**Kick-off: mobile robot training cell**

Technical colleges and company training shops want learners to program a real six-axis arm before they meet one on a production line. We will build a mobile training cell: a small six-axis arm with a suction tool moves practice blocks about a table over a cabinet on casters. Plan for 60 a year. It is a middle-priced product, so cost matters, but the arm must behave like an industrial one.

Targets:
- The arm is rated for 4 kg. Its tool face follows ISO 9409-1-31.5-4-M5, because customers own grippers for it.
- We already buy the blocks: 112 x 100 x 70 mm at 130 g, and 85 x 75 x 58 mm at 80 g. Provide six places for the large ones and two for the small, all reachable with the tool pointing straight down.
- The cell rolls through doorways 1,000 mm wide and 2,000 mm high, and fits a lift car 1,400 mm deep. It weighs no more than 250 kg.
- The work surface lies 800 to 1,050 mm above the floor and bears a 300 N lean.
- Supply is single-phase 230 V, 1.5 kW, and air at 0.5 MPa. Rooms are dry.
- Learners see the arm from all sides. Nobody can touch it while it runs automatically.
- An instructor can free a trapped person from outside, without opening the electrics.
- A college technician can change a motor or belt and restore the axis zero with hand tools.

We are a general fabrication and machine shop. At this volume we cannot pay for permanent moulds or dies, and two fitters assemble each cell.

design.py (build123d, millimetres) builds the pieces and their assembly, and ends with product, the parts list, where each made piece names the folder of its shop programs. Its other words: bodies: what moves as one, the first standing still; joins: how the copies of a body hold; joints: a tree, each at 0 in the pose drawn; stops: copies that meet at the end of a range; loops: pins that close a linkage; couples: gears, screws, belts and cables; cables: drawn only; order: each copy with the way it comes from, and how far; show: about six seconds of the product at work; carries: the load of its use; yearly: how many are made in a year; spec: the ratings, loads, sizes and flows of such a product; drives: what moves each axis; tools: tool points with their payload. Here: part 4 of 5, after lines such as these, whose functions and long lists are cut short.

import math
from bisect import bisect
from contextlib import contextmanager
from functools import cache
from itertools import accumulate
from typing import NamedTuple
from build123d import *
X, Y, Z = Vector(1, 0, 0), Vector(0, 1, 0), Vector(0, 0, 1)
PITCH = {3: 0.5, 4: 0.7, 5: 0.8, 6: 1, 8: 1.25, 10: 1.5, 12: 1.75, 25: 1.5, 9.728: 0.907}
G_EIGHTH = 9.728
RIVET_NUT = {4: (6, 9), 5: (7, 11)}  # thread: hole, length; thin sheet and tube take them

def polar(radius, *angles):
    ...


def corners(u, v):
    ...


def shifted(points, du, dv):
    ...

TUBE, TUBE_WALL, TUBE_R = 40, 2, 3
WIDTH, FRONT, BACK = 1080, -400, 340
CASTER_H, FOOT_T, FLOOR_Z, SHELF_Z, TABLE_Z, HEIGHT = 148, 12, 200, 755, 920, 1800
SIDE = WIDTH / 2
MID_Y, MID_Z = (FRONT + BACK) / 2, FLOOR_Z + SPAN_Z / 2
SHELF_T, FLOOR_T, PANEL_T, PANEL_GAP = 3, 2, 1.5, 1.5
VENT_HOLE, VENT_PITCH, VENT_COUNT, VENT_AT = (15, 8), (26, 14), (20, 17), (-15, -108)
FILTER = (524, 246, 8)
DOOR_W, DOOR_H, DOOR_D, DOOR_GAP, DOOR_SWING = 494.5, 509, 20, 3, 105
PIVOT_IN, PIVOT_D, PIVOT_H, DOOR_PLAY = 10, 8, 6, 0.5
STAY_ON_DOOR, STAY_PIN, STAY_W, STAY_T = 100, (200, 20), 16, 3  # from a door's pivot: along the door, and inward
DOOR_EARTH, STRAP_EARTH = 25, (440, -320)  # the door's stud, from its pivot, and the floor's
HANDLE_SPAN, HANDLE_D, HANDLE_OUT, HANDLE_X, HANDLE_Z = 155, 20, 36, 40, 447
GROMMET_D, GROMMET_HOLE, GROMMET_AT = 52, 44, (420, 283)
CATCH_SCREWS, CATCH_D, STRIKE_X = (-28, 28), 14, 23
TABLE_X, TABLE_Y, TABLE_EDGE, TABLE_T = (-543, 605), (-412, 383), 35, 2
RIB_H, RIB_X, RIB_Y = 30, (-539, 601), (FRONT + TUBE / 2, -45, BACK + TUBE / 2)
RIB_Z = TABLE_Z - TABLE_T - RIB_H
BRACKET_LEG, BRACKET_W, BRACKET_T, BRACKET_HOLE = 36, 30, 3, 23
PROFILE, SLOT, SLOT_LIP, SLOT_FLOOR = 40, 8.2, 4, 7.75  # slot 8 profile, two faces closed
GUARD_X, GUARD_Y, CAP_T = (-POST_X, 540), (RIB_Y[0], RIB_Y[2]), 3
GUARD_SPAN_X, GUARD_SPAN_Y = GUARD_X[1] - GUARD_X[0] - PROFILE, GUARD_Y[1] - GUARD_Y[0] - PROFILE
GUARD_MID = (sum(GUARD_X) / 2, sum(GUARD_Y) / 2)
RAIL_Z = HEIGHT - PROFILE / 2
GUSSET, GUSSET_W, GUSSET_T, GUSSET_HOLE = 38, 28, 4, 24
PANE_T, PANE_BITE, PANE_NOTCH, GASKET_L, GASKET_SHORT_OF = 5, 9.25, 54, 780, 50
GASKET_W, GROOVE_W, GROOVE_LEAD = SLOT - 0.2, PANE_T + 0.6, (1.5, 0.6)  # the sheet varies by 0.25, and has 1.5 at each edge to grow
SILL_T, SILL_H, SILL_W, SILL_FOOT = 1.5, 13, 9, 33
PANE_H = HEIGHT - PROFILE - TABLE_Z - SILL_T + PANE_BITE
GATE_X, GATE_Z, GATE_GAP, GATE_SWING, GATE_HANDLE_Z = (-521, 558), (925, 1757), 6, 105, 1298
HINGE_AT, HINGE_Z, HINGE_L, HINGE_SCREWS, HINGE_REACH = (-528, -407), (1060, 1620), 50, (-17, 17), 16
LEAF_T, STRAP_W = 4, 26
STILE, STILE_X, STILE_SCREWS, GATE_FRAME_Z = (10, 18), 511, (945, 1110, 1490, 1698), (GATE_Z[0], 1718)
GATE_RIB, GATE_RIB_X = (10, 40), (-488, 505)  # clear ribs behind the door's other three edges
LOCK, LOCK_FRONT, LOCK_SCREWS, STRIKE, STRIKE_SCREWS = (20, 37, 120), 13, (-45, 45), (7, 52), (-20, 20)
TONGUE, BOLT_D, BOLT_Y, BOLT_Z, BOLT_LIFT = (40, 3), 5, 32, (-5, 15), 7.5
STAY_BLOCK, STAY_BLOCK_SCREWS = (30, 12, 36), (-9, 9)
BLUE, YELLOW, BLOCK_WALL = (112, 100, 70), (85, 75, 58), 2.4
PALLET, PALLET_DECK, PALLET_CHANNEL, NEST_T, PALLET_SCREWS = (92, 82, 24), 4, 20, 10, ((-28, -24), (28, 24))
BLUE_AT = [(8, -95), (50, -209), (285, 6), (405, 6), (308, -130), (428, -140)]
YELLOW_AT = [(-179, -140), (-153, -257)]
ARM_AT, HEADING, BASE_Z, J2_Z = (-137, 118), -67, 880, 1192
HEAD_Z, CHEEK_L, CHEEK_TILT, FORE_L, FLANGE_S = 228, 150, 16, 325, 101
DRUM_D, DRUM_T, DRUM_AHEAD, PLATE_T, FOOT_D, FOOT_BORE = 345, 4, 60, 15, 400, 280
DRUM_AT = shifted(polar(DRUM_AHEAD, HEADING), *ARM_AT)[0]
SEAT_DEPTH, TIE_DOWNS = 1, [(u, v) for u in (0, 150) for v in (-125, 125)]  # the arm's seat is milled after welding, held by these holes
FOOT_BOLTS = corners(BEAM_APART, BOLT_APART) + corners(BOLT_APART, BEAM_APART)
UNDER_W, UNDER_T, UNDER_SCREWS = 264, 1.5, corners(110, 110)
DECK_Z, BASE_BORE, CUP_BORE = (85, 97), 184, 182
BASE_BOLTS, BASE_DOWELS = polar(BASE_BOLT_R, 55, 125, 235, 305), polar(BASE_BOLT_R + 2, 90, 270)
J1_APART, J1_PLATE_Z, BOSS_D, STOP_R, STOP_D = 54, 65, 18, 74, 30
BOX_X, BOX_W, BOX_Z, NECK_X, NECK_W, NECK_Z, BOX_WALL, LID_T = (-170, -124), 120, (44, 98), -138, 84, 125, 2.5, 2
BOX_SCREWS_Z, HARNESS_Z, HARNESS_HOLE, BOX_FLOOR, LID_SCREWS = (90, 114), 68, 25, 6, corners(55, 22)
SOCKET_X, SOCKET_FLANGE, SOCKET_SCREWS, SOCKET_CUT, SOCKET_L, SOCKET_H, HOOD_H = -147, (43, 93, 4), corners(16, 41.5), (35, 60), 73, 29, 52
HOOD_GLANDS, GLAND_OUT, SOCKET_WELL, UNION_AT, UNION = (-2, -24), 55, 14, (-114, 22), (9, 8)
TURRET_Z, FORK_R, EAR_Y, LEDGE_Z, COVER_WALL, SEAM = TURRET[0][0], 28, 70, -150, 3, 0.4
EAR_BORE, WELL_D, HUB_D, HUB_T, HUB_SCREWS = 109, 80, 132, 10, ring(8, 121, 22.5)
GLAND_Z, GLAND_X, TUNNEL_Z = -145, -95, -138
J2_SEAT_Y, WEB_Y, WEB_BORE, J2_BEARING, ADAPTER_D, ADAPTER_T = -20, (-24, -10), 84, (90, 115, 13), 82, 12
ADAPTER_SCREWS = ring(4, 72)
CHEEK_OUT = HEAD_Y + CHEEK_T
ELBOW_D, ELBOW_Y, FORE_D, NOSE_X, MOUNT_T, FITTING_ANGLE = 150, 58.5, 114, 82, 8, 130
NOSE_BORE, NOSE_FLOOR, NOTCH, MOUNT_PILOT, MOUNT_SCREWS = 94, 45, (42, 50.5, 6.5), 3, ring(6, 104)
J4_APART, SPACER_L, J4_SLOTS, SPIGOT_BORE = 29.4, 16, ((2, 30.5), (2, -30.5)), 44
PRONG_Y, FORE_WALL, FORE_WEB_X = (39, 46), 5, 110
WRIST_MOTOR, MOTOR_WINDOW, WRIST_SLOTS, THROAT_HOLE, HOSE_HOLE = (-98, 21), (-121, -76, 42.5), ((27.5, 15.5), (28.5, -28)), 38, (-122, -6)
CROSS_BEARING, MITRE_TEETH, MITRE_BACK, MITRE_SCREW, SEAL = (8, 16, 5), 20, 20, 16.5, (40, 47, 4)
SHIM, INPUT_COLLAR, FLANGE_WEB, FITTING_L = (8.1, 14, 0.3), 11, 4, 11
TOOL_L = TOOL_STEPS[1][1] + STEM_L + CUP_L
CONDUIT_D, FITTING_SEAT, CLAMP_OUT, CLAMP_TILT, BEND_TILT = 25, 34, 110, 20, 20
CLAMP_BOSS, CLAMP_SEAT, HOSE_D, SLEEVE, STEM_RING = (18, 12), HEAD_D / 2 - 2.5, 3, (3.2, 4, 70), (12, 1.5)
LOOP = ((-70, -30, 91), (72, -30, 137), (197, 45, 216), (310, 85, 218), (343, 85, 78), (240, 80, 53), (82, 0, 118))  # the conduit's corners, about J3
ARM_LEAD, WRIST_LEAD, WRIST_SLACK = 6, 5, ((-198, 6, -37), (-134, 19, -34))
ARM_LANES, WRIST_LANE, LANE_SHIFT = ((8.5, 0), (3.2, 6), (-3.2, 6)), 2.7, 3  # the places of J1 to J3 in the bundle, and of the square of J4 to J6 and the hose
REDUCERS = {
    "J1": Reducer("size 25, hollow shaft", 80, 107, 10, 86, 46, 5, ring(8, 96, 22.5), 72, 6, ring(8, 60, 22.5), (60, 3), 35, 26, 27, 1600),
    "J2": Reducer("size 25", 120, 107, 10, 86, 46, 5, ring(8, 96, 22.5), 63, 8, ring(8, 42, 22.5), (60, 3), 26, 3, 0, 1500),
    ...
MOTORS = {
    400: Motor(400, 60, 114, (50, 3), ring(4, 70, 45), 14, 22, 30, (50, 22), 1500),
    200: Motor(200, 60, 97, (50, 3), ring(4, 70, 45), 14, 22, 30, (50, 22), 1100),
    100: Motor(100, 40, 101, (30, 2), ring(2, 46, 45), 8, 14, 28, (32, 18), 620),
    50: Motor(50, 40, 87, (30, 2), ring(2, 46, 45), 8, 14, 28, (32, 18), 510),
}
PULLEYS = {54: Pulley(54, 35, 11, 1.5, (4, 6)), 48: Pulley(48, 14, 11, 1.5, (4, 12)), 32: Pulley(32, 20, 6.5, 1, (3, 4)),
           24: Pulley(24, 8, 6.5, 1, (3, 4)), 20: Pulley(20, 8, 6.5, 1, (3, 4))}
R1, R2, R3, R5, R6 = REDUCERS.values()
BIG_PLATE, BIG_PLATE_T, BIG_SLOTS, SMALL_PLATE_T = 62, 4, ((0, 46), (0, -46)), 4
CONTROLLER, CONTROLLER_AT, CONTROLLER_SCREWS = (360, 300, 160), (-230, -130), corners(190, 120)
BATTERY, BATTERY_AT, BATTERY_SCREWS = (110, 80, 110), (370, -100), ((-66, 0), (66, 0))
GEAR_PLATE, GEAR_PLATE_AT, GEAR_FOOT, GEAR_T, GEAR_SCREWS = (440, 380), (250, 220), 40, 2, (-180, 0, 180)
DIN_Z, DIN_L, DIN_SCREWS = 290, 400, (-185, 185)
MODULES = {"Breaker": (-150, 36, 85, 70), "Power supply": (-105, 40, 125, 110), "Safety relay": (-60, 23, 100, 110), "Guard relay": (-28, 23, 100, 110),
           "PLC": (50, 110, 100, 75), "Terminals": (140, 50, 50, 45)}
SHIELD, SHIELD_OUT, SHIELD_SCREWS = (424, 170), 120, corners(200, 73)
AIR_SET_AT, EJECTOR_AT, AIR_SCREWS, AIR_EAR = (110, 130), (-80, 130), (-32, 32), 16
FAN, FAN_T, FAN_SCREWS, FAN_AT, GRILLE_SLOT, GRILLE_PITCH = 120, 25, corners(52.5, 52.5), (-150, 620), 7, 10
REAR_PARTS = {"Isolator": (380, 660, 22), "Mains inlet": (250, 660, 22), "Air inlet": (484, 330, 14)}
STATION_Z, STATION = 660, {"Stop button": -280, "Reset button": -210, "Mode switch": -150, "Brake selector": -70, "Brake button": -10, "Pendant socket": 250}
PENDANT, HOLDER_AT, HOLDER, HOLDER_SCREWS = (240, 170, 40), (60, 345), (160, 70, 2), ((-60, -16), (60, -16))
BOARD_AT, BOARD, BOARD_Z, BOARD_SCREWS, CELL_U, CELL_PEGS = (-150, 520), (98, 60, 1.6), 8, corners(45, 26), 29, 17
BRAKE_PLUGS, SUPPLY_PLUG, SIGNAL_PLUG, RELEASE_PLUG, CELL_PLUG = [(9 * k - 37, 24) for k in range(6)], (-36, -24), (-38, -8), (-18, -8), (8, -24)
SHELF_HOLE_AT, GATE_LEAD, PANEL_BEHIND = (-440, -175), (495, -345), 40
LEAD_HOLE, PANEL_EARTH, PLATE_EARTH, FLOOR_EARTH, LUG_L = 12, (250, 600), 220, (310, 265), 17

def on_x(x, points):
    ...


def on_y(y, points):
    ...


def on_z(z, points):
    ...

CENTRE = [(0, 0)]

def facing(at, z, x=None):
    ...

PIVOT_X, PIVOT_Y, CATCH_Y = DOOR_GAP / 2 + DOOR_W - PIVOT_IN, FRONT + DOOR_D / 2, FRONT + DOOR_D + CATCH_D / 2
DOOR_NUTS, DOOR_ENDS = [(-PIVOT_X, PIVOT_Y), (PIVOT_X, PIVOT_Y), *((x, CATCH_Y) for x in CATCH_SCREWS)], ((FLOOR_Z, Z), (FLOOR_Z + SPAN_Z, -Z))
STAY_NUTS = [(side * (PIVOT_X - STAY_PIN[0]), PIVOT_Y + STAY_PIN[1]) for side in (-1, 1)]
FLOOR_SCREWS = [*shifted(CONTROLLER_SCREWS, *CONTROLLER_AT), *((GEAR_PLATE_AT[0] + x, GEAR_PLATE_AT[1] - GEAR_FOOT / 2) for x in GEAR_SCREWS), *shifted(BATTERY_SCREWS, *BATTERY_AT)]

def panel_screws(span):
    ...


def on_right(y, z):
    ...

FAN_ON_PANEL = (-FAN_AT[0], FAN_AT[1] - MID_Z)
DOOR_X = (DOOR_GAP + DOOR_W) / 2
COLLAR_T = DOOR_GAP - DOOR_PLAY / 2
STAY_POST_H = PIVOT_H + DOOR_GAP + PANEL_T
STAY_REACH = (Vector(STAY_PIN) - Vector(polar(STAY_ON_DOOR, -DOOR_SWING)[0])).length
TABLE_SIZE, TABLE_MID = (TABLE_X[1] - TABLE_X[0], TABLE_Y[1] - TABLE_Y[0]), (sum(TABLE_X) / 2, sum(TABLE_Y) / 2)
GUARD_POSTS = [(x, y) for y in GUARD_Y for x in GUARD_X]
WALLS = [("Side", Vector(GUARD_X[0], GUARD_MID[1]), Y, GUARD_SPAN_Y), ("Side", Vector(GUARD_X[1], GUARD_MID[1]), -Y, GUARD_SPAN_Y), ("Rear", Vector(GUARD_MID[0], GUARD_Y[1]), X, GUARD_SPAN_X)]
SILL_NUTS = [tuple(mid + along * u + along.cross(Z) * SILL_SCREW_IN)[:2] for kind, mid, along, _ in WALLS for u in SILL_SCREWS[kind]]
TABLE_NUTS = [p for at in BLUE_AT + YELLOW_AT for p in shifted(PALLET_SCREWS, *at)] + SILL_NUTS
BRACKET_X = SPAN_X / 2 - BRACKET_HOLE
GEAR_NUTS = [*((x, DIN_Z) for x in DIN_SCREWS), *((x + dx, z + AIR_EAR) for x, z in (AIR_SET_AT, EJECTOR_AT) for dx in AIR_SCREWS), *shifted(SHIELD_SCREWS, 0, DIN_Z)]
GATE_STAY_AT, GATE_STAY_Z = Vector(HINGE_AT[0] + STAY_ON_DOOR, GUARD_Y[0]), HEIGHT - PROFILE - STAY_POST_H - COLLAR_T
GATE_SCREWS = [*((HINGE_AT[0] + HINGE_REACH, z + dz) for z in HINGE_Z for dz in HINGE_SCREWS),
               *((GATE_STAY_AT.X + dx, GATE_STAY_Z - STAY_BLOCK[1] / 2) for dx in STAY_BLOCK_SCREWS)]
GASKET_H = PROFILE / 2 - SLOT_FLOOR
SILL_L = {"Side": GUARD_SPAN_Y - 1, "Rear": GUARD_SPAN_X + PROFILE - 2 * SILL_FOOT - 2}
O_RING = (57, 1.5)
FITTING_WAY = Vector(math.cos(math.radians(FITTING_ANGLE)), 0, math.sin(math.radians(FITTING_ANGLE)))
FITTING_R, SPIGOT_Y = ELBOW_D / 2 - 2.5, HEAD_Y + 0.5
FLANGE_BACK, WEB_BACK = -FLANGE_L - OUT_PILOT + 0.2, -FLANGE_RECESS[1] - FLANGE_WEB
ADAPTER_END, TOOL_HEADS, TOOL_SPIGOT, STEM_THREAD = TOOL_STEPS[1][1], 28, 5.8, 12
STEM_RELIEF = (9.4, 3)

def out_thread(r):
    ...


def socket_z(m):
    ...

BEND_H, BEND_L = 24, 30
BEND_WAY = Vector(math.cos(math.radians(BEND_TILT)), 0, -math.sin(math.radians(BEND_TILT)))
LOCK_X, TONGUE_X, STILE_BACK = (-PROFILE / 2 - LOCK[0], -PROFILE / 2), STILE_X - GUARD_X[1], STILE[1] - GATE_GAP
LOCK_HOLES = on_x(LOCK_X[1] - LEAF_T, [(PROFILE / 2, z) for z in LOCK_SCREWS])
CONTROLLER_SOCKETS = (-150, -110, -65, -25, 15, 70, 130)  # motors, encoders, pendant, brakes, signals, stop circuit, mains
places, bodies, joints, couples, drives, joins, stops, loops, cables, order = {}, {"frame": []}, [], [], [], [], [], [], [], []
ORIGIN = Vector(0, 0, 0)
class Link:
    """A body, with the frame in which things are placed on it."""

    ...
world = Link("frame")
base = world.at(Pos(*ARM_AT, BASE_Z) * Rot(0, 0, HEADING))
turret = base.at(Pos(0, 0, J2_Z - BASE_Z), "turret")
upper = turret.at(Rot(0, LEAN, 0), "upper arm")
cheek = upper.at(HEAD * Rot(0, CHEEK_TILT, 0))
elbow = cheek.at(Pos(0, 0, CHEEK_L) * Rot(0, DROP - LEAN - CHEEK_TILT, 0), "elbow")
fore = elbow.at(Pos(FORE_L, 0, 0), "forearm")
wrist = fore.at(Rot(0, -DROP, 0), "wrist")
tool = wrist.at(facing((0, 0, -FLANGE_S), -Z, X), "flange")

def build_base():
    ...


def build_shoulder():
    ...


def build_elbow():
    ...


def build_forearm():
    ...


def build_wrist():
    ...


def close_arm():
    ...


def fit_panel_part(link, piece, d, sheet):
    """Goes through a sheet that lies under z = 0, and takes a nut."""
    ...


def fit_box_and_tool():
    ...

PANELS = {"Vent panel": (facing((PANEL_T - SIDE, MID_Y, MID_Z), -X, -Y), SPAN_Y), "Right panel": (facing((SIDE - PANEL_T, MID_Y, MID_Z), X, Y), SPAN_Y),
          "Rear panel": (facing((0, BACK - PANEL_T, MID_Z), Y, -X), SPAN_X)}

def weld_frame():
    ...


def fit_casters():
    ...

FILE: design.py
def fit_pedestal_and_table():
    drum = world.at(Pos(*DRUM_AT, SHELF_Z))
    with drum.group("pedestal", Z, 160):
        shell = drum.put("Pedestal drum", Pos(0, 0, PLATE_T), Z, 30, "weld", [drum.put("Pedestal foot")])
        base.put("Pedestal top", Pos(0, 0, SEAT_DEPTH - PLATE_T), Z, 30, "weld", [shell])
    drum.screws((10, 20), on_z(-SHELF_T - TUBE_WALL, FOOT_BOLTS), -Z, travel=200)
    with world.group("table", Z, 60):
        top = world.put("Table", Pos(*TABLE_MID, TABLE_Z) * Rot(180, 0, 0))
        for y in RIB_Y:
            rib = world.put("Table rib", facing((RIB_X[0], y, RIB_Z + RIB_H / 2), X, Y), -Z, 50, "weld", [top])
            if y in GUARD_Y:
                world.rivet_nuts(5, on_z(RIB_Z, [(-BRACKET_X, y), (BRACKET_X, y)]), -Z, rib)
        world.rivet_nuts(4, on_z(TABLE_Z, TABLE_NUTS), Z, top)
        world.put("Table grommet", Pos(*GATE_LEAD, TABLE_Z), Z, 20, "snap", [top])
        for (x, y), turn in zip(GUARD_POSTS, (0, 90, 270, 180)):
            world.put("Guard post", Pos(x, y, TABLE_Z) * Rot(0, 0, turn), Z, 30)
            world.screws((8, 20), on_z(TABLE_Z - TABLE_T - TUBE_WALL, [(x, y)]), -Z, travel=60)
    world.screws((5, 12), on_z(RIB_Z - BRACKET_T, [(x, y) for x in (-BRACKET_X, BRACKET_X) for y in GUARD_Y]), -Z)


def fit_work():
    for piece, block, high, spots in (("Pallet", "Blue block", PALLET[2], BLUE_AT), ("Nest plate", "Yellow block", NEST_T, YELLOW_AT)):
        for x, y in spots:
            pallet = world.put(piece, Pos(x, y, TABLE_Z), Z, 30)
            world.screws((4, 12), on_z(TABLE_Z + 5, shifted(PALLET_SCREWS, x, y)), travel=110)
            world.put(block, Pos(x, y, TABLE_Z + high), Z, 80, "rests", [pallet])
    held = tool.at(Pos(0, 0, TOOL_L), "workpiece")
    block = held.put("Blue block", facing(Z * BLUE[2], -Z, X) * Rot(0, 0, -HEADING), Z, 30)
    # Vacuum holds the block, 25 N against its 1.3
    joints.append({"name": "release", "type": "slide", "on": tool.body, "moves": held.body, "at": held.point(), "axis": held.way(Z), "range": [0, 80], "loose": True,
                   "holds_by": ["Suction cup-1", block]})


def fit_slot_nut(at, face, along, travel, piece="Slot nut"):
    world.put(piece, facing(at, face, along), -along, travel)


def fit_gusset(corner, a, b, way, reach):
    world.put("Gusset", facing(corner, a.cross(b), a), way, 40)
    for leg, face in ((a, b), (b, a)):
        world.screws((6, 12), [corner + leg * GUSSET_HOLE + face * GUSSET_T], face, "Button screw", 30, way * reach)


def fit_handle(link, at, sheet):
    """On a door that faces -y."""
    link.put("Handle", facing(at, -Y, Z), -Y, 30)
    link.screws((6, 12) if sheet < PANE_T else (6, 16), [Vector(at) + Y * sheet + Z * k * HANDLE_SPAN / 2 for k in (-1, 1)], Y, "Button screw")


def stay_link(door, at, pin):
    """The stay's own body, hinged on the door at its eye, with the frame's post in its slot."""
    stay = Link(f"{door.body} stay", facing(at, Z, Vector(pin) - at - Z * (Vector(pin) - at).Z))
    door.at(Pos(*at)).hinge(stay.body, stay.body)
    loops.append({"between": [stay.body, "frame"], "type": "slot", "at": world.point((pin[0], pin[1], at.Z)), "axis": [0, 0, 1], "along": stay.way(X)})
    return stay


STAY_LIFT = (PIVOT_H + COLLAR_T - STAY_T) / 2
_eye = Vector(HINGE_AT) + (GATE_STAY_AT - Vector(HINGE_AT)).rotate(Axis.Z, -GATE_SWING)
GATE_STAY_PIN = Vector(_eye.X + math.sqrt(STAY_REACH ** 2 - (GUARD_Y[0] - _eye.Y) ** 2), GUARD_Y[0], HEIGHT - PROFILE)


def fit_guard():
    half, under = PROFILE / 2, HEIGHT - PROFILE
    inner = [(Vector(x + sx * half, y + sy * half), X * sx, Y * sy) for (x, y), (sx, sy) in zip(GUARD_POSTS, ((1, 1), (-1, 1), (1, -1), (-1, -1)))]
    sills = [world.put(f"{kind} sill", facing(mid + Z * TABLE_Z - along * SILL_L[kind] / 2, along, Z), Z, 20) for kind, mid, along, _ in WALLS]
    world.screws((4, 8), on_z(TABLE_Z + SILL_T, SILL_NUTS), Z, "Button screw")
    for k, (kind, mid, along, span) in enumerate(WALLS):  # the gaskets' backs sit on a film of sealant; the panes slide in dry, and stand in their sills
        for way in (along, -along):
            at = mid + way * (span / 2 + GASKET_H)
            post = min(range(4), key=lambda n: (Vector(GUARD_POSTS[n]) - at).length)
            world.put("Post gasket", facing(at + Z * (TABLE_Z + SILL_H), Z, -way), Z, 900, "glue", [f"Guard post-{post + 1}"])
        across = along.cross(Z)
        world.put(f"{kind} pane", facing(mid + Z * (TABLE_Z + SILL_T + PANE_H / 2) - across * PANE_T / 2, across, along), Z, 900, "rests", [sills[k]])
    for z in HINGE_Z:
        for dz in HINGE_SCREWS:
            fit_slot_nut(Vector(GUARD_X[0] + half, GUARD_Y[0], z + dz), X, -Z, HEIGHT - z + 40)
    for dz in LOCK_SCREWS:
        fit_slot_nut(Vector(GUARD_X[1] - half, GUARD_Y[0], GATE_HANDLE_Z + dz), -X, -Z, HEIGHT - GATE_HANDLE_Z + 70)
    uprights = [(Vector(corner.X, y, under), a) for (corner, a, _), (_, y) in zip(inner, GUARD_POSTS)]
    for corner, a in uprights:
        fit_slot_nut(corner - Z * GUSSET_HOLE, a, -Z, 80)
    with world.group("guard roof", Z, 60):
        roof = world.put("Roof", Pos(*GUARD_MID, RAIL_Z - GROOVE_W / 2))
        for edge, inward in (("front", Y), ("rear", -Y), ("left", X), ("right", -X)):
            piece, span, out = ("Long", GUARD_SPAN_X, GUARD_SPAN_Y) if inward.Y else ("Short", GUARD_SPAN_Y, GUARD_SPAN_X)
            along = inward.cross(-Z)
            beam = world.at(facing(Vector(*GUARD_MID, RAIL_Z) - inward * (out / 2 + half) - along * span / 2, along, inward))
            with beam.group(f"{edge} guard rail", -X, 30):
                rail = beam.put(f"{piece} guard rail")
                for turn in (0,) if inward == Y else (0, 90):  # the door has no gasket
                    slot = beam.at(Rot(0, 0, turn))
                    gasket = slot.put(f"{piece} gasket", Pos(SLOT_FLOOR, 0, GASKET_SHORT_OF), X, 20, "glue", [rail])
                    if not turn:
                        joins.append([roof, gasket, "rests"])
        fit_slot_nut(GATE_STAY_PIN, -Z, X, 220, "Stay slot nut")
        for corner, a, b in inner:
            corner += Z * RAIL_Z
            fit_slot_nut(corner + a * GUSSET_HOLE, b, a, 40)
            fit_slot_nut(corner + b * GUSSET_HOLE, a, b, 40)
            fit_gusset(corner, a, b, Z, 40)
            world.put("Corner filler", facing(corner + Z * (1.5 * PANE_T - GROOVE_W / 2), a.cross(b), a), Z, 40, "glue", [roof])  # solvent-cemented
        for corner, a in uprights:
            fit_slot_nut(corner + a * GUSSET_HOLE, -Z, a, 40)
    for corner, a in uprights:
        fit_gusset(corner, a, -Z, -Y, corner.Y - FRONT + 20)
    for corner, a in uprights[2:]:  # outside the rear pane
        world.put("Corner filler", facing(corner + Y * PANE_T, a.cross(-Z), a), Y, 40, "glue", ["Rear pane-1"])
    for k, (x, y) in enumerate(GUARD_POSTS, 1):
        world.put("End cap", Pos(x, y, HEIGHT - CAP_T), Z, 20, "press", [f"Guard post-{k}"])


def fit_gate():
    gate, half, back, face = Link("guard door"), PROFILE / 2, FRONT - GATE_GAP, FRONT - GATE_GAP - PANE_T
    for z in HINGE_Z:
        at = Pos(*HINGE_AT, z)
        world.step([world.copy("Hinge frame leaf", at), gate.copy("Hinge door leaf", at)], X, 30)
        world.screws((6, 12), on_x(GUARD_X[0] + half + LEAF_T, [(GUARD_Y[0], z + dz) for dz in HINGE_SCREWS]), X, "Button screw", 60, Y * -60)
    latch = world.at(Pos(GUARD_X[1], FRONT, GATE_HANDLE_Z))
    in_lock = latch.at(Pos(TONGUE_X, BOLT_Y), "lock bolt")
    catch, bolt = latch.copy("Gate catch"), in_lock.copy("Gate bolt")
    strike = latch.at(Pos(TONGUE_X, 0), gate.body).copy("Gate strike")
    latch.step([catch, bolt, strike], -Y, 60)
    latch.screws((6, 12), LOCK_HOLES, -X, "Button screw", 60, Y * -60)
    post = world.put("Stay post", facing(GATE_STAY_PIN, -Z), [Z * -15, Y * -60])
    eye = GATE_STAY_AT + Z * GATE_STAY_Z
    with gate.group("guard stay", [Z * -15, Y * -60]):
        gate.put("Stay block", facing((eye.X, back, eye.Z - STAY_BLOCK[1] / 2), Y, X))
        gate.put("Pivot bush", Pos(*eye), Z, 12)
        stay = stay_link(gate, eye + Z * STAY_LIFT, tuple(GATE_STAY_PIN)).put("Door stay", Location(), Z, 12)
        gate.screws((5, 16), [eye + Z * PIVOT_H], Z, "Button screw")
    world.screws((5, 20), [GATE_STAY_PIN - Z * STAY_POST_H], -Z, "Button screw", 25, Y * -60)
    with gate.group("guard door", -Y, 60):
        pane = gate.put("Guard door", facing(Y * back, -Y, X))
        low, high, (t, deep) = *GATE_FRAME_Z, GATE_RIB
        for z in (low + t / 2, high - t / 2):  # the ribs are solvent-cemented
            gate.put("Long door rib", facing((GATE_RIB_X[0], back + deep / 2, z), X, Z), Y, 20, "glue", [pane])
        gate.put("Short door rib", Pos(GATE_RIB_X[0] + t / 2, back + deep / 2, low + t), Y, 60, "glue", [pane])
        gate.put("Latch stile", Pos(STILE_X, back + STILE[1] / 2, low), Y, 20)
        gate.screws((5, 16), on_y(face, [(STILE_X, z) for z in STILE_SCREWS]), -Y, "Button screw")
        fit_handle(gate, (GUARD_X[1], face, GATE_HANDLE_Z), PANE_T)
    gate.screws((5, 10), on_y(face, GATE_SCREWS), -Y, "Button screw")
    gate.screws((5, 30), on_y(face, [(STILE_X, GATE_HANDLE_Z + dz) for dz in STRIKE_SCREWS]), -Y, "Button screw")
    # A spring drops the bolt through the tongue; the lock's solenoid lifts it once the arm stands still
    joints.append({"name": "guard lock", "type": "slide", "on": "frame", "moves": in_lock.body, "at": in_lock.point(), "axis": [0, 0, 1], "range": [0, BOLT_LIFT]})
    stops.extend({"joint": "guard lock", "at": at, "between": [bolt, catch]} for at in (0, BOLT_LIFT))
    world.at(Pos(*HINGE_AT, HINGE_Z[0])).hinge("guard door", gate.body, -Z, range=[0, GATE_SWING], after={"guard lock": BOLT_LIFT})
    stops.extend([{"joint": "guard door", "at": 0, "between": [strike, catch]}, {"joint": "guard door", "at": GATE_SWING, "between": [stay, post]}])


def door_earth(side):
    return Link(f"{'left' if side < 0 else 'right'} door", facing((side * (PIVOT_X - DOOR_EARTH), PIVOT_Y, FLOOR_Z + DOOR_GAP), Z, X * -side))


def strap_earth(side):
    return world.at(facing((side * STRAP_EARTH[0], STRAP_EARTH[1], FLOOR_Z - FLOOR_T), Z, X * side))


def fit_doors():
    for z, way in DOOR_ENDS:
        world.put("Door catch", facing((0, CATCH_Y, z), way, X), way, 20)
        world.screws((5, 20), [Vector(x, CATCH_Y, z) + way * 12 for x in CATCH_SCREWS], way)
    for side, hand in ((-1, "Left"), (1, "Right")):
        door = Link(f"{hand.lower()} door")
        eye, pin = Vector(side * (PIVOT_X - STAY_ON_DOOR), PIVOT_Y, FLOOR_Z + DOOR_GAP + PANEL_T), Vector(*STAY_NUTS[side > 0], FLOOR_Z)
        with door.group(door.body, -Y, 40):
            leaf = door.put(f"{hand} door", facing((side * DOOR_X, FRONT, MID_Z), Y, -X))
            fit_earth(door_earth(side), leaf, PANEL_T)
            door.put("Stay stud", Pos(*eye - Z * PANEL_T), -Z, 20, "press", [leaf])
            door.put("Pivot bush", Pos(*eye), Z, 20)
            fit_handle(door, (side * HANDLE_X, FRONT, HANDLE_Z), PANEL_T)
            if side > 0:
                door.put("Door grommet", facing((GROMMET_AT[0], FRONT, GROMMET_AT[1]), -Y), -Y, 20, "snap", [leaf])
            for z, way in DOOR_ENDS:
                door.put("Door strike", facing(Vector(side * STRIKE_X, FRONT + DOOR_D, z) + way * (DOOR_GAP + PANEL_T), way, Y.cross(way)), Y, 20, "glue", [leaf])
                world.put("Pivot bush", facing((side * PIVOT_X, PIVOT_Y, z), way), -way, 12)
        for z, way in DOOR_ENDS:
            world.screws((5, 12), [Vector(side * PIVOT_X, PIVOT_Y, z) + way * PIVOT_H], way, "Button screw", 250)
        world.at(Pos(side * PIVOT_X, PIVOT_Y, MID_Z)).hinge(door.body, door.body, Z * side, range=[0, DOOR_SWING])
        moves, link = [Z * 200, Y * 60, X * side * 500], stay_link(door, eye + Z * STAY_LIFT, tuple(pin))
        post, stay = world.put("Stay post", Pos(*pin), moves), link.copy("Door stay")
        world.step([stay], moves)
        door.put("Stay washer", Pos(*eye + Z * PIVOT_H), moves)
        door.put("Stay nut", Pos(*eye + Z * (PIVOT_H + 1)), moves)
        world.screws((5, 20), [pin + Z * STAY_POST_H], Z, "Button screw", 200, X * side * 500 + Y * 60)
        stops.extend([{"joint": door.body, "at": 0, "between": [leaf, "Door catch-1"]}, {"joint": door.body, "at": DOOR_SWING, "between": [stay, post]}])


gear = world.at(facing((GEAR_PLATE_AT[0], GEAR_PLATE_AT[1] - GEAR_T, FLOOR_Z), -Y, X))

plate_earth = gear.at(facing((0, PLATE_EARTH, 0), -Z, Y))
floor_earth = world.at(facing((*FLOOR_EARTH, FLOOR_Z - FLOOR_T), Z, -X))
panel_earth = world.at(facing((PANEL_EARTH[0], BACK, PANEL_EARTH[1]), -Y, -Z))


def fit_earth(link, sheet, t):
    link.put("Earth stud", Location(), -Z, 20, "press", [sheet])
    link.put("Earth lug", Pos(0, 0, t), Z, 20)
    link.put("Earth nut", Pos(0, 0, t + 1), Z, 20)


def fit_controls():
    fit_earth(floor_earth, "Floor-1", FLOOR_T)
    with world.group("gear plate", -Y, 660):
        plate = world.put("Gear plate", facing((*GEAR_PLATE_AT, FLOOR_Z), -Y, -Z))
        gear.rivet_nuts(4, on_z(0, GEAR_NUTS), Z, plate)
        fit_earth(plate_earth, plate, GEAR_T)
        rail = gear.put("DIN rail", Pos(0, DIN_Z), Z, 20)
        gear.screws((4, 12), on_z(1, [(x, DIN_Z) for x in DIN_SCREWS]))
        for name, (x, *_) in MODULES.items():
            gear.put(name, Pos(x, DIN_Z), Z, 30, "snap", [rail])
        for name, (x, z) in (("Air set", AIR_SET_AT), ("Ejector", EJECTOR_AT)):
            gear.put(name, Pos(x, z), Z, 30)
            gear.screws((4, 12), on_z(3, [(x + dx, z + AIR_EAR) for dx in AIR_SCREWS]))
    world.screws((5, 12), on_z(FLOOR_Z + GEAR_T, FLOOR_SCREWS[4:7]))
    pillars = shifted(SHIELD_SCREWS, 0, DIN_Z)
    gear.step([gear.copy("Shield pillar", Pos(u, v)) for u, v in pillars], Z, 20)
    gear.put("Gear shield", Pos(0, DIN_Z, SHIELD_OUT), Z, 540)
    gear.screws((4, 12), on_z(SHIELD_OUT + PANE_T, pillars))
    world.put("Controller", Pos(*CONTROLLER_AT, FLOOR_Z), -Y, 480)
    world.screws((5, 12), on_z(FLOOR_Z + 2, FLOOR_SCREWS[:4]))
    world.put("Battery", Pos(*BATTERY_AT, FLOOR_Z), -Y, 480)
    world.screws((5, 12), on_z(FLOOR_Z + 2, FLOOR_SCREWS[7:]))
    for side in (-1, 1):
        fit_earth(strap_earth(side), "Floor-1", FLOOR_T)


station = world.at(PANELS["Right panel"][0])
board = station.at(facing((*on_right(*BOARD_AT), PANEL_T), -Z, -X))
holder = station.at(Pos(*on_right(*HOLDER_AT), PANEL_T))
pendant = holder.at(Pos(0, PENDANT[1] / 2, HOLDER[2]))


def fit_station(sheet):
    for piece, y in STATION.items():
        fit_panel_part(station.at(Pos(*on_right(y, STATION_Z), PANEL_T)), piece, 22, PANEL_T)
    for u, v in BOARD_SCREWS:
        board.put("Standoff", Pos(u, v, 0), -Z, 12, "press", [sheet])
    board.put("Brake board", Pos(0, 0, BOARD_Z), Z, 20)
    board.screws((3, 8), on_z(BOARD_Z + BOARD[2], BOARD_SCREWS))
    holder.rivet_nuts(5, on_z(0, HOLDER_SCREWS), Z, sheet)
    holder.put("Pendant holder", Location(), Z, 20)
    holder.screws((5, 10), on_z(HOLDER[2], HOLDER_SCREWS), Z, "Button screw")


def fit_panels():
    for name, (place, span) in PANELS.items():
        panel = world.at(place)
        with panel.group(name.lower(), Z, 80):
            sheet = panel.put(name)
            if name == "Right panel":
                fit_station(sheet)
            if name == "Vent panel":
                panel.put("Filter mat", Pos(*VENT_AT, -FILTER[2]), -Z, 20, "glue", [sheet])
            if name == "Rear panel":  # the fan blows out, so that all air comes in through the mat and crosses the controller
                panel.put("Fan", Pos(*FAN_ON_PANEL, -FAN_T), -Z, 20)
                panel.screws((4, 12), on_z(PANEL_T, shifted(FAN_SCREWS, *FAN_ON_PANEL)))
                fit_earth(panel_earth, sheet, PANEL_T)
                for piece, (x, z, d) in REAR_PARTS.items():
                    fit_panel_part(panel.at(Pos(-x, z - MID_Z, PANEL_T)), piece, d, PANEL_T)
        panel.screws((5, 10), on_z(PANEL_T, panel_screws(span)), Z, "Button screw")
    pendant.put("Pendant", Location(), [Y * 40, Z * 80], join="rests", to=["Pendant holder-1"])


weld_frame()
fit_casters()
world.put("Shelf grommet", Pos(*SHELF_HOLE_AT, SHELF_Z), Z, 20, "snap", ["Shelf-1"])
fit_pedestal_and_table()
with base.group("arm", Z, 160):
    build_base()
    build_shoulder()
    build_elbow()
    build_forearm()
    build_wrist()
    close_arm()
base.screws((8, 30), on_z(SEAT_DEPTH - PLATE_T, BASE_BOLTS), -Z, travel=320)
world.put("Pedestal cover", Pos(*DRUM_AT, SHELF_Z - SHELF_T - UNDER_T), -Z, 60)
world.screws((5, 12), on_z(SHELF_Z - SHELF_T - UNDER_T, shifted(UNDER_SCREWS, *DRUM_AT)), -Z, travel=200)
fit_box_and_tool()
fit_work()
fit_controls()
fit_doors()
fit_panels()
fit_guard()
fit_gate()


# Supply: 230 V, 10 A: inlet, isolator, 16 A breaker with 30 mA trip, then the controller and the 24 V, 5 A supply. All terminals are IP20.
# Earth: from the inlet to studs on the welded frame, the gear plate, the rear panel and both doors; to the arm through the controller, the power cable and the connector's frame.
# 325 V DC link, in the controller behind two contactors: six amplifiers, 9 A peak for J1 and J2, 5 A for J3, 3.5 A for J4 to J6.
# 24 V, 5 A: terminals, then PLC, both safety relays, guard lock, fan, brake board, and the ejector's valve and vacuum switch (PLC output and input).
# 24 V, 2 A on the brake board, through a battery unit that keeps the brake release alive in a power cut: six brakes, each through its contact in the controller. 5 V, 1 A: six encoders, with a 3.6 V cell on the brake board.
# Two robot cables, 19 x 1 mm2 for the motors and 24 screened pairs for encoders and brakes, end in three inserts: 20 poles 500 V 16 A, 36 for signals, 12 for brakes.
# In the arm each motor has a sleeved bundle of ETFE flexing wires: three phases and earth (600 V; AWG 20, 1.5 across, for J1 to J3; AWG 24, 1.1 across, for J4 to J6),
# a brake pair (AWG 26, 0.8) and three screened encoder pairs (AWG 28, 0.65): 10 and 7 mm2 of wire, in sleeves of 6 and 5.
# J2 and J3 go through hollow J1 and the left shoulder, J4 to J6 through the conduit, J5 and J6 on through hollow J4.
# The bundles are threaded with their crimp contacts bare, and get their keyed housings afterwards; only the plugs of J5 and J6 are drawn
# Stop circuit: the buttons on the right panel, the controller and the pendant are in series on two channels of the safety relay. It opens the contactors
# and the brake contacts 0.5 s after the controller begins to brake, and closes them again only when the reset button has been pressed and let go.
# Guard circuit: the lock's two channels go to the guard relay. In automatic mode the drives run only while the door is shut and locked, and the solenoid lifts the bolt only at
# a safe standstill. The manual release lifts it at any time, and so stops the drives. With the mode key at teach, the pendant's enabling switch takes the lock's place, at a safe 250 mm/s. Safe zones end 50 mm inside the guard.
# Brake release, from outside the guard: the key selects one axis, and its brake is off only while the shrouded button is held.
# Air, 0.5 MPa: inlet, filter regulator, valve and ejector; the vacuum line has its own union in the box, and follows the conduit and hollow J4, J5 and J6 to the flange.
def rounded(r, *runs):
    """runs: (link, corner, corner, ...). Returns (body, point, direction) along the line, its corners rounded."""
    points = [(link.body, Vector(link.point(p))) for link, *more in runs for p in more]
    ways = [(b - a).normalized() for (_, a), (_, b) in zip(points, points[1:])]
    through = [(*points[0], ways[0])]
    for (body, p), before, after in zip(points[1:], ways, ways[1:]):
        half = math.radians(before.get_angle(after)) / 2
        reach = r * math.tan(half)
        if half < 0.02:
            through.append((body, p, after))
            continue
        if (p - before * reach - through[-1][1]).length > 0.5:
            through.append((body, p - before * reach, before))
        if half > 0.3:
            through.append((body, p + (after - before).normalized() * r * (1 / math.cos(half) - 1), (before + after).normalized()))
        through.append((body, p + after * reach, after))
    return [*through, (*points[-1], ways[-1])]


def lay(d, finish, through):
    cables.append({"d": d, "finish": finish, "through": [[body, [round(c, 2) for c in p], [round(c, 4) for c in w]] for body, p, w in through]})


def route(d, finish, *runs):
    lay(d, finish, rounded(BEND_RATIO * d, *runs))


BLACK, ORANGE, GREY, HOSE, EARTH = "black rubber", "#e07a1f plastic", "grey plastic", "#3c8fd8 plastic", "#9ab82a plastic"
BEND_RATIO = 3.2


def from_socket(u, v):
    """(u, v) is a lead's place in the bundle."""
    return (SOCKET_X + u, v, BOX_Z[0] - SOCKET_WELL), (SOCKET_X + u, v, HARNESS_Z - u)


def through_j1(u, v, start=None):
    """Under the deck and up the cable tube."""
    return base, *(start or from_socket(u, v)), (-62 - u, v, HARNESS_Z - u), (-62 - u, v, 20 - u), (u, v, 20 - u), (u, v, 100)


def socket(watts):
    """Half a motor's frame, and how far its lead's outlet lies behind its flange."""
    return MOTORS[watts].frame / 2, -socket_z(MOTORS[watts])


def lay_arm_cables():
    half, back = socket(400)
    low, ((u, _), j2, j3) = J1_PLATE_Z - BIG_PLATE_T - back, ARM_LANES
    route(ARM_LEAD, ORANGE, (base, *from_socket(u, 0), (-62 - u, 0, HARNESS_Z - u), (-62 - u, 0, low), (J1_APART - half, 0, low)))

    def round_j2(u, y):
        """In the left shoulder cover: an S, then half a turn loosely round the encoder, inside the cover's posts. The two take up J2's travel."""
        return turret, (u, j2[1], TUNNEL_Z), (u, y - 4, TUNNEL_Z), (u, y - 4, -90), (41, y - 3, -88), (41, y, -46), (-19, y, -46), (-45, y, -19)

    j2_y, j3_y, j3_back = J2_SEAT_Y + ADAPTER_T + back, EAR_Y + HUB_T + 9, socket(200)[1] - CHEEK_OUT
    route(ARM_LEAD, ORANGE, through_j1(*j2), round_j2(j2[0], j2_y + 0.5), (upper, (-39, j2_y, 12), (-22, j2_y, half - 3), (-7, j2_y, half - 3)))
    route(ARM_LEAD, ORANGE, through_j1(*j3), round_j2(j3[0], j3_y), (upper, (-42, j3_y, 22), (-28, j3_y, 36), (0, j3_y, 36), (0, 18, 36), (0, 16, 140)),
          (cheek, (0, j3_back, -62), (0, j3_back, -half)))

def lay_conduit():
    """With the cables of J4, J5 and J6 and the vacuum hose, from the socket to their ends. The loop hangs beside the forearm, clear of its roll."""
    clamp, across = Vector(-CLAMP_OUT, 0, HEAD_Z), Vector(base.way(Y))
    bend = elbow.at(facing(FITTING_WAY * FITTING_R, FITTING_WAY, Y.cross(FITTING_WAY)))
    conduit = rounded(3 * CONDUIT_D + 1, (turret, (GLAND_X - 20, 0, GLAND_Z), (-210, 0, GLAND_Z), (-210, 0, -16)), (upper, clamp, clamp + Vector(14, 0, 38.5)),
                      (elbow, *LOOP), (bend, Z * BEND_H + BEND_WAY * (BEND_L - 10)))
    lay(CONDUIT_D, "#2b2b27 rubber", conduit)

    def through_j4(y, z):
        return (elbow, (z / 2, y, z), (60, y, z)), (fore, (WRIST_SLACK[0][0], y, z))

    def to_wrist_motor(hand):
        half, back = socket(50)
        y, z = hand * (back - PRONG_Y[1]), hand * WRIST_MOTOR[1]
        return fore, *((u, hand * v, hand * w) for u, v, w in WRIST_SLACK), (WRIST_SLACK[1][0], y, z), (WRIST_MOTOR[0] - half, y, z)

    half, back = socket(100)
    j4_x, (x, z), lanes = NOSE_X - MOUNT_PILOT - SPACER_L - SMALL_PLATE_T - back, HOSE_HOLE, ((2.6, -1), (-2.6, -1), (0, 3.4))
    ends = [[(bend, (-3, WRIST_LANE, 48 - FITTING_R)), (elbow, (j4_x, 0, 14), (j4_x, 0, half - J4_APART))],
            [*through_j4(*lanes[0]), to_wrist_motor(1)], [*through_j4(*lanes[1]), to_wrist_motor(-1)],
            [*through_j4(*lanes[2]), (fore, (-160, -18, z), (x, -18, z), (x, -54, z), (-95, -54, z), (-62, -60.3, -2), (3.2, -60.3, 0), (0, -30, 0)),
             (wrist, ORIGIN, (0, 0, FITTING_L - WEB_BACK - 2 - FLANGE_S))]]
    (a, b), square = UNION_AT, corners(WRIST_LANE, WRIST_LANE)
    for (u, v), (d, finish), end in zip(square[:2] + square[:1:-1], [*[(WRIST_LEAD, ORANGE)] * 3, (HOSE_D, HOSE)], ends):
        start = d == HOSE_D and [(a, b, BOX_Z[0] + BOX_FLOOR + 2), (a, b, HARNESS_Z + 9), (a - 4, v - LANE_SHIFT, HARNESS_Z + 7), (a + 12, v - LANE_SHIFT, HARNESS_Z - u)]
        first = rounded(BEND_RATIO * d, through_j1(u, v - LANE_SHIFT, start), (turret, (u, v - LANE_SHIFT, GLAND_Z + 3 + u), (-60, v, GLAND_Z + u), (GLAND_X - 20, v, GLAND_Z + u)))
        inside = [(body, p + across * v + across.cross(way) * u, way) for body, p, way in conduit[1:-1]]
        corner = Vector(-u - 1, v, BEND_H + (u + 1) * math.tan(math.radians(45 + BEND_TILT / 2)))
        lay(d, finish, first + inside + rounded(BEND_RATIO * d, (bend, corner + BEND_WAY * 25, corner), *end)[1:])


def lay_cabinet_cables():
    x0, y0 = CONTROLLER_AT
    motors, encoders, teach, brakes, signals, safety, mains = (Vector(x0 + x, y0 + CONTROLLER[1] / 2 + 16, FLOOR_Z + 90) for x in CONTROLLER_SOCKETS)
    hx, hy = SHELF_HOLE_AT

    def terminal(name, side, dx=0, out=0):
        x, _, height, _ = MODULES[name]
        return Vector(gear.point((x + dx, DIN_Z + side * (height / 2 + out), 22)))

    def jumper(d, finish, a, b, side, rise):
        level = Z * (FLOOR_Z + DIN_Z + side * rise)
        p, q = terminal(a[0], side, a[1]), terminal(b[0], side, b[1])
        route(d, finish, (world, p, Vector(p.X, p.Y) + level, Vector(q.X, q.Y) + level, q))

    def over(p, z):
        return Vector(p.X, p.Y, z)

    for d, start, (dx, dy), z, drop in ((14, motors, (7, -6), HOOD_GLANDS[1], 0), (12, encoders, (-8, -4), HOOD_GLANDS[0], 16)):
        route(d, BLACK, (world, start, start + Y * 70, start + Vector(0, 70, 260), (hx + dx, hy + dy, 590), (hx + dx, hy + dy, 806), (-352 - drop, 40, 792)),
              (base, (SOCKET_X, -GLAND_OUT - 85 - drop, z), (SOCKET_X, -GLAND_OUT, z)))
    vacuum, feed = Vector(gear.point((EJECTOR_AT[0] - 32, EJECTOR_AT[1], 28))), Vector(gear.point((EJECTOR_AT[0] + 32, EJECTOR_AT[1], 28)))
    route(4, "black plastic", (world, vacuum, (-300, vacuum.Y, vacuum.Z), (-300, vacuum.Y, 560), (hx + 6, hy + 10, 600), (hx + 6, hy + 10, 822), (-335, 40, 806)),
          (base, (-95, -110, -40), (UNION_AT[0] - 4, -40, 12), (*UNION_AT, 12), (*UNION_AT, BOX_Z[0] - UNION[1])))
    outlet, inlet = (Vector(gear.point((AIR_SET_AT[0] + dx, AIR_SET_AT[1], 28))) for dx in (-36, 36))
    route(8, HOSE, (world, outlet, feed))
    behind = BACK - PANEL_BEHIND
    (ix, iz, _), (mx, mz, _), (ax, az, _) = REAR_PARTS.values()
    route(8, HOSE, (world, (ax, behind, az), (ax, inlet.Y, az), inlet))
    route(9, BLACK, (world, (mx, behind, mz), (mx, behind - 40, mz), (ix - 5, behind - 40, mz), (ix - 5, behind, iz)))
    top = terminal("Breaker", 1)
    route(9, BLACK, (world, (ix + 5, behind, iz), (ix + 5, top.Y, iz), over(top, iz), top))
    near, far = Vector(panel_earth.point((LUG_L, 0, PANEL_T + 2.5))), Vector(plate_earth.point((LUG_L, 0, GEAR_T + 2.5)))
    first = Vector(floor_earth.point((LUG_L, 0, FLOOR_T + 2.5)))
    route(3, EARTH, (world, (mx, behind, mz - 7), (mx, first.Y, mz - 7), (mx, first.Y, first.Z), first))
    route(3, EARTH, (world, first, first - X * 25, over(first - X * 25, far.Z + 30), over(far, far.Z + 30), far))
    route(3, EARTH, (world, near, near - Z * 60, over(far, near.Z - 60), far))
    low = terminal("Breaker", -1, -8)
    route(9, BLACK, (world, low, over(low, 400), (mains.X, low.Y - 30, 400), (mains.X, low.Y - 60, mains.Z), mains))
    jumper(5, BLACK, ("Breaker", 10), ("Power supply", 0), -1, 85)
    jumper(3, GREY, ("Power supply", 0), ("Terminals", 15), 1, 100)
    jumper(3, GREY, ("Safety relay", 6), ("Terminals", 0), 1, 85)
    jumper(3, GREY, ("PLC", 30), ("Terminals", -15), 1, 70)
    jumper(3, GREY, ("Guard relay", 6), ("Terminals", 8), 1, 92)
    jumper(3, GREY, ("Guard relay", -6), ("Safety relay", 6), -1, 68)
    for name, dx, plug_at, z in (("PLC", -40, signals, 384), ("Guard relay", 6, safety + X * 4, 378), ("Safety relay", -6, safety - X * 4, 392)):
        p = terminal(name, -1, dx)
        route(5, GREY, (world, p, over(p, z), (p.X, 110, z), (plug_at.X, 110, z), (plug_at.X, 110, plug_at.Z), plug_at))
    p, valve = terminal("PLC", -1, 0), Vector(gear.point((EJECTOR_AT[0], EJECTOR_AT[1] + 30, 22)))
    route(4, GREY, (world, p, over(p, 388), over(valve, 388), valve))
    for shift, finish in ((-2, "red plastic"), (2, BLACK)):
        p, fan = terminal("Terminals", 1, 20 + shift), Vector(FAN_AT[0] + FAN / 2, BACK - PANEL_T - FAN_T / 2, FAN_AT[1] + shift)
        route(2, finish, (world, p, over(p, fan.Z), (p.X, fan.Y, fan.Z), fan))
    for side in (-1, 1):
        door, floor = door_earth(side), strap_earth(side)
        route(3, EARTH, (door, (LUG_L, 0, PANEL_T + 2.5), (LUG_L + 15, 0, PANEL_T + 2.5), (LUG_L + 15, 0, 70)),
              (floor, (LUG_L + 25, side * -25, 110), (LUG_L + 25, 0, 60), (LUG_L + 25, 0, FLOOR_T + 2.5), (LUG_L, 0, FLOOR_T + 2.5)))

    def behind_station(name, dz=0):
        return Vector(SIDE - PANEL_BEHIND, STATION[name], STATION_Z + dz)

    for name, module, dx in (("Stop button", "Safety relay", -6), ("Reset button", "Safety relay", 0), ("Mode switch", "Guard relay", 0)):
        p, q = terminal(module, 1, dx), behind_station(name)
        route(5, GREY, (world, p, over(p, 690), (p.X, q.Y, q.Z), q))
    q = behind_station("Pendant socket")
    route(7, BLACK, (world, teach, teach + Y * 35, teach + Vector(0, 35, 340), (475, teach.Y + 35, 630), (475, q.Y, q.Z), q))
    p, lock = terminal("Guard relay", 1, -6), Vector(STILE_X, GUARD_Y[0], GATE_HANDLE_Z - LOCK[2] / 2)
    slot = Vector(GUARD_X[1] - SLOT_FLOOR - 4, GUARD_Y[0])  # the lock's lead runs down inside the post's slot
    route(5, "#e9e6db plastic", (world, p, over(p, 675), (hx, hy + 60, 675), (hx - 4, hy + 10, 700), (hx - 4, hy + 10, 905), (GATE_LEAD[0] - 60, GATE_LEAD[1], 895), (*GATE_LEAD, 895),
                    (*GATE_LEAD, 945), (STILE_X - 3, slot.Y, 965), over(slot, 995), over(slot, lock.Z - 50), lock - Z * 15, lock))

    def on_board(plug, along=0, out=0):
        return Vector(board.point((plug[0] + along, plug[1], BOARD_Z + BOARD[2] + 6 + out)))

    route(3, GREY, (world, behind_station("Brake button"), behind_station("Brake button") - X * 20, behind_station("Brake selector", 4) - X * 20, behind_station("Brake selector", 4)))
    q = behind_station("Brake selector", -4)
    route(5, GREY, (world, on_board(RELEASE_PLUG, 6), over(on_board(RELEASE_PLUG, 6, 50), BOARD_AT[1] + RELEASE_PLUG[1]), q - X * 25, q))
    p = terminal("Terminals", -1, 10)
    battery = Vector(BATTERY_AT[0] - 30, BATTERY_AT[1], FLOOR_Z + BATTERY[2])
    route(4, GREY, (world, p, over(p, 400), (p.X, battery.Y, 400), (p.X, battery.Y, battery.Z)))
    route(4, GREY, (world, battery, over(battery, 420), on_board(SUPPLY_PLUG, 1, 40), on_board(SUPPLY_PLUG, 1)))
    route(5, GREY, (world, brakes, brakes + Y * 22, brakes + Vector(0, 22, 150), on_board(SIGNAL_PLUG, 6, 90), on_board(SIGNAL_PLUG, 6)))
    fork = on_board((-14, 10), 0, 60)  # the brakes' and the cell's pairs join the signal cable in its plug at the controller
    for plug in (*BRAKE_PLUGS, CELL_PLUG):
        route(2, GREY, (world, on_board(plug, 1), on_board(plug, 1, 15), fork + X * 10, fork))
    tap = encoders + X * 9
    route(7, GREY, (world, fork, fork - X * 60, tap + Vector(0, 25, 200), tap + Y * 25, tap))


def lay_pendant_lead():
    """A spiral lead, 2.1 m long, which lets the pendant be carried round to the front."""
    y0, z0, radius, pitch, turns = STATION["Pendant socket"] - 45, STATION_Z - 22, 22, 8, 14
    x0 = SIDE + 30 + 23 - radius
    coil = [("frame", Vector(x0 + u, y0 - pitch * k / 8, z0 + v), Vector(v, -pitch / math.tau, -u).normalized()) for k, (u, v) in enumerate(polar(radius, *range(0, -360 * turns - 1, -45)))]
    start = Vector(SIDE + 30, STATION["Pendant socket"], STATION_Z)
    gland = Vector(pendant.point((0, PENDANT[1] / 2 + 15, PENDANT[2] / 2)))
    lay(7, BLACK, [("frame", start, X), ("frame", start + Vector(23, -23, 0), -Y), *coil, ("frame", gland, -Z)])


lay_arm_cables()
lay_conduit()
lay_cabinet_cables()
lay_pendant_lead()


# ================================================================ what each piece is
WHITE, DARK, BARE = "#e9e6db paint", "#2b2b27 plastic", "aluminium"
STEEL, SHEET, ZINCED, ALU, CAST, NYLON = "mild steel S235", "steel DC01", "galvanised steel DX51D", "aluminium 6061-T6", "aluminium A356", "PA12"
MADE = [
    (STEEL, WHITE, ["Front post", "Rear post", "Bay post", "Front rail", "Rear rail", "Cross rail", "Post foot", "Panel tab", "Shelf", "Floor", "Bay infill", "Table bracket",
                    "Table", "Table rib", "Pedestal beam", "Pedestal tie", "Pedestal foot", "Pedestal drum", "Pedestal top"]),
    (SHEET, WHITE, ["Vent panel", "Right panel", "Rear panel", "Left door", "Right door", "Box lid"]),
    (ZINCED, "zinc steel", ["Gear plate", "Pedestal cover"]),
    (STEEL, "zinc steel", ["Large motor plate", "J4 motor plate", "Wrist motor plate", "Door stay"]),
    ("aluminium 6063-T6", WHITE, ["Guard post", "Long guard rail", "Short guard rail", "Side sill", "Rear sill", "Latch stile", "Stay block"]),
    ("PC", "clear", ["Side pane", "Rear pane", "Guard door", "Long door rib", "Short door rib", "Gear shield"]),
    ("PC", "#efede4 plastic", ["Roof", "Corner filler"]),
    ("PVC", "#c9c7bd plastic", ["Post gasket", "Long gasket", "Short gasket"]),
    ("acetal (POM)", "#3a392f plastic", ["Pallet", "Nest plate", "Pivot bush"]),
    ("acetal (POM)", "white plastic", ["J1 cable tube", "Wrist cable tube"]),
    (CAST, WHITE, ["Base", "Turret", "Upper arm", "Elbow", "Forearm", "Wrist"]),
    (NYLON, WHITE, ["Connector box", "Turret cap", "Right shoulder cover", "Left shoulder cover", "Right cheek cover", "Left cheek cover", "Elbow cover", "Wrist cover"]),
    (ALU, WHITE, ["Right cheek plate", "Left cheek plate", "J4 mount", "Nose ring"]),
    (ALU, BARE, ["J1 hub", "J2 drive hub", "J2 bearing hub", "Motor adapter", "Spacer", "Stay post", "Gear cartridge", "J5 bearing cap", *(f"Pulley {teeth}" for teeth in PULLEYS)]),
    ("steel C45", "steel", ["Cross shaft"]),
    ("steel C45", "blackened steel", ["Tool flange"]),
    (ALU, "#2f2f29 paint", ["Tool adapter", "Tool stem"]),
    ("FR4", "green plastic", ["Brake board"]),
]
pieces = {name: {"folder": name.lower().replace(" ", "_"), "material": material, "finish": finish} for material, finish, names in MADE for name in names}
pieces["Tool stem"]["threads"] = [{"male": True, "d": 12, "pitch": PITCH[12], "from": [0, 0, -STEM_RELIEF[1]], "to": [0, 0, -STEM_THREAD]}]
pieces["Tool adapter"]["threads"] = [{"male": False, "d": 12, "pitch": PITCH[12], "from": [0, 0, ADAPTER_END], "to": [0, 0, ADAPTER_END - STEM_THREAD - 2]}]


def tapped(places, way, d, depth, male=False):
    return [{"male": male, "d": d, "pitch": PITCH.get(d, 1.5), "from": list(at), "to": list(at + way * depth)} for at in places]


def stud(d, depth):
    return tapped([ORIGIN], -Z, d, depth, True)


def buy(piece, what, finish, material, grams, threads=None):
    pieces[piece] = {"bought": what, "finish": finish, "material": material, "grams": grams, **({"threads": threads} if threads else {})}


STANDARD = {"Screw": "ISO4762", "Button screw": "ISO7380", "Set screw": "ISO4026", "Dowel": "ISO2338"}
for _piece in places:
    if (_kind := _piece.rpartition(" ")[0]) in STANDARD:
        pieces[_piece] = {"bought": f"{STANDARD[_kind]} {_piece.rpartition(' ')[2]}", **({"finish": "zinc steel"} if _kind == "Button screw" else {})}
pieces.update({"Tapping screw": {"bought": "TAPPING 2.9x9.5"}, "Standoff": {"bought": f"STANDOFF M3x{BOARD_Z}"},
               "Adapter O-ring": {"bought": "ORING {}x{}".format(*O_RING)}, "Stem O-ring": {"bought": "ORING {}x{}".format(*STEM_RING)},
               "Spigot O-ring": {"bought": "ORING {}x{}".format(*STEM_RING)}, "Insert": {"bought": f"INSERT M4x{BOX_FLOOR}"},
               "Earth stud": {"bought": "STUD M5x16"}, "Earth nut": {"bought": "ISO4032 M5"},
               "Stay stud": {"bought": "STUD M5x16"}, "Stay nut": {"bought": "ISO4032 M5"}, "Stay washer": {"bought": "ISO7089 M5"},
               **{f"{size} {part} ring": {"bought": f"BEARING {size}"} for size in (688, 6805) for part in ("inner", "outer")}})
for _size, _grams in ((6818, 280), (6812, 105)):
    buy(f"{_size} inner ring", f"ball bearing {_size}-2RS", "steel", "bearing steel 100Cr6", round(0.35 * _grams))
    buy(f"{_size} outer ring", f"ball bearing {_size}-2RS", "steel", "bearing steel 100Cr6", round(0.65 * _grams))
for _kind, _r in REDUCERS.items():
    _what = f"strain wave reducer with crossed-roller bearing, {_r.name}, {_r.ratio}:1"
    buy(f"{_kind} circular spline", _what, "steel", "alloy steel 42CrMo4", round(0.5 * _r.grams), _r is R2 and tapped(on_z(0, ADAPTER_SCREWS), Z, 4, 9))
    buy(f"{_kind} flexspline", _what, "blackened steel", "alloy steel 42CrMo4", round(0.33 * _r.grams), tapped(on_z(_r.length, _r.out_screws), -Z, _r.out_screw, out_thread(_r)))
    buy(f"{_kind} wave generator", _what, "steel", "alloy steel 42CrMo4", round(0.16 * _r.grams))
    buy(f"{_kind} reducer seal", _what, "black rubber", "rubber NBR", round(0.01 * _r.grams))
for _watts, _m in MOTORS.items():
    _what = f"AC servo motor 200 V {_watts} W, {_m.frame} frame, 6000 rpm, with 24 V brake, 17-bit multi-turn safety encoder and flying lead"
    buy(f"{_watts} W stator", _what, "black paint", ALU, round(0.52 * _m.grams))
    buy(f"{_watts} W brake", _what, "dark grey paint", STEEL, round(0.25 * _m.grams))
    buy(f"{_watts} W encoder", _what, "#b0261c plastic", "PBT-GF30", round(0.04 * _m.grams))
    buy(f"{_watts} W rotor", _what, "steel", "steel C45", round(0.19 * _m.grams), _m.frame == 60 and tapped(on_z(_m.shaft_l, CENTRE), -Z, 5, 12))
WRIST_APART = math.hypot(*WRIST_MOTOR)
BELTS = {"J1": (54, 48, J1_APART), "J3": (48, 48, CHEEK_L), "J4": (32, 24, J4_APART), "J5": (32, 24, WRIST_APART), "J6": (20, 20, WRIST_APART)}
for _joint, (_big, _small, _apart) in BELTS.items():
    _length = 3 * round((2 * _apart + 1.5 * (_big + _small) + ((_big - _small) * 3 / math.pi) ** 2 / (4 * _apart)) / 3)
    buy(f"{_joint} belt", f"timing belt HTD {_length}-3M-{9 if _big > 32 else 6}", "black rubber", "rubber CR", round(_length / (45 if _big > 32 else 65)))
for _piece, _size, _finish, _grams in (("Blue block", BLUE, "#2a72a0 plastic", 130), ("Yellow block", YELLOW, "#f1e465 plastic", 80)):
    buy(_piece, "practice workpiece {} x {} x {}".format(*_size), _finish, "ABS", _grams)
    pieces[_piece]["prop"] = True
buy("Mitre gear", "mitre gear, module 1, 20 teeth, bore 8, hardened", "steel", "steel C45", 17, tapped(on_x(8, [(0, MITRE_SCREW)]), -X, 3, 4))
buy("Flange seal", "shaft seal 40x47x4", "black rubber", "rubber NBR", 4)
buy("Stop post", "stop post M12, 30 x 42, with a urethane sleeve", "#c98a2b plastic", "alloy steel 42CrMo4", 180, stud(12, DECK_Z[1] - DECK_Z[0]))
buy("Elbow buffer", "urethane buffer 14 x 5, 90 Shore A, on a steel M4 stud", "#e9e6db plastic", "TPU", 3, stud(4, 6))
buy("Gear shim", "shim ring DIN 988 8 x 14 x 0.3, chosen at the mesh", "steel", "spring steel", 0.2)
buy("Hose grommet", "sealing plug 14 x 5 for a 3 mm hose", "black rubber", "rubber NBR", 1)
buy("Conduit clip", "twin snap clip for conduit 25", DARK, "PA6", 2)
buy("Harness bush", "slit strain-relief bush 25 for seven leads", "black rubber", "rubber NBR", 2)
buy("Tunnel bush", "slit strain-relief bush 16 for two leads", "black rubber", "rubber NBR", 1)
buy("Lead plug", "keyed crimp plugs, mated: 6 poles 250 V 5 A beside 8 signal poles", "black plastic", "PBT-GF30", 6)
buy("Conduit gland", "conduit fitting M25, straight", DARK, "PA6", 20, stud(25, 11))
buy("Conduit bend", "conduit fitting M25, swivel elbow", DARK, "PA6", 28, stud(25, 10))
buy("Conduit clamp", "swivel conduit ring 25 on a steel M8 stem", DARK, "steel C45", 60, stud(8, 11))
buy("Rotary fitting", f"rotary push-in fitting M5 for {HOSE_D} mm hose, with its gasket", "brass", "brass C360", 6, stud(5, FLANGE_WEB))
buy("Suction cup", "suction cup 26, G1/8, with its gasket", "#2f2f29 rubber", "rubber NBR", 18, stud(G_EIGHTH, 7))
CONNECTOR = "keyed heavy-duty connector size 10B with locking levers: 20 poles 500 V 16 A, 12 poles 10 A, 36 signal poles and earth"
buy("Arm socket", CONNECTOR, "light grey paint", "aluminium A380", 220)
buy("Robot plug", CONNECTOR, "light grey paint", "aluminium A380", 330)
buy("Air union", f"plain-shank bulkhead union, push-in, 4 to {HOSE_D} mm hose", "brass", "brass C360", 7)
buy("Hose sleeve", "capillary tube 4 x 0.4 x 70", "steel", "stainless steel 304", 3)
buy("Sealing cap", "sealing cap 20 x 2", "black rubber", "rubber NBR", 2)
buy("Blanking plug", "ribbed blanking plug 5, in the spare air port", DARK, "PA6", 0.2)
buy("Handle", "bow handle 155, with brass inserts M6", DARK, "PA6-GF30", 85, tapped(on_z(0, [(-HANDLE_SPAN / 2, 0), (HANDLE_SPAN / 2, 0)]), Z, 6, 13))
buy("Door grommet", "blind snap grommet 44", DARK, "PA6", 8)
buy("Shelf grommet", "open snap grommet 44", DARK, "PA6", 6)
buy("Table grommet", "open snap grommet 12", "#e9e6db plastic", "PA6", 1)
buy("Earth lug", "earth ring lug M5 with toothed lock washer", "tin", "copper", 2)
for _d, (_, _length) in RIVET_NUT.items():
    buy(f"Rivet nut M{_d}", f"rivet nut M{_d}, flush head", "zinc steel", STEEL, _d - 3, tapped([ORIGIN], -Z, _d, _length))  # without head and set bulge
buy("Door catch", "double magnetic catch, 2 x 20 N", "white plastic", "ABS", 25)
buy("Door strike", "self-adhesive angled strike plate", "zinc steel", SHEET, 6)
GUARD_LOCK = "guard lock 24 V with coded tongue, spring to lock, 2000 N, two channels for door and bolt, manual release in front for a 4 mm hex key"
buy("Gate catch", GUARD_LOCK, "#e9e6db plastic", "PBT-GF30", 240)
buy("Gate bolt", GUARD_LOCK, "steel", "stainless steel 420", 3)
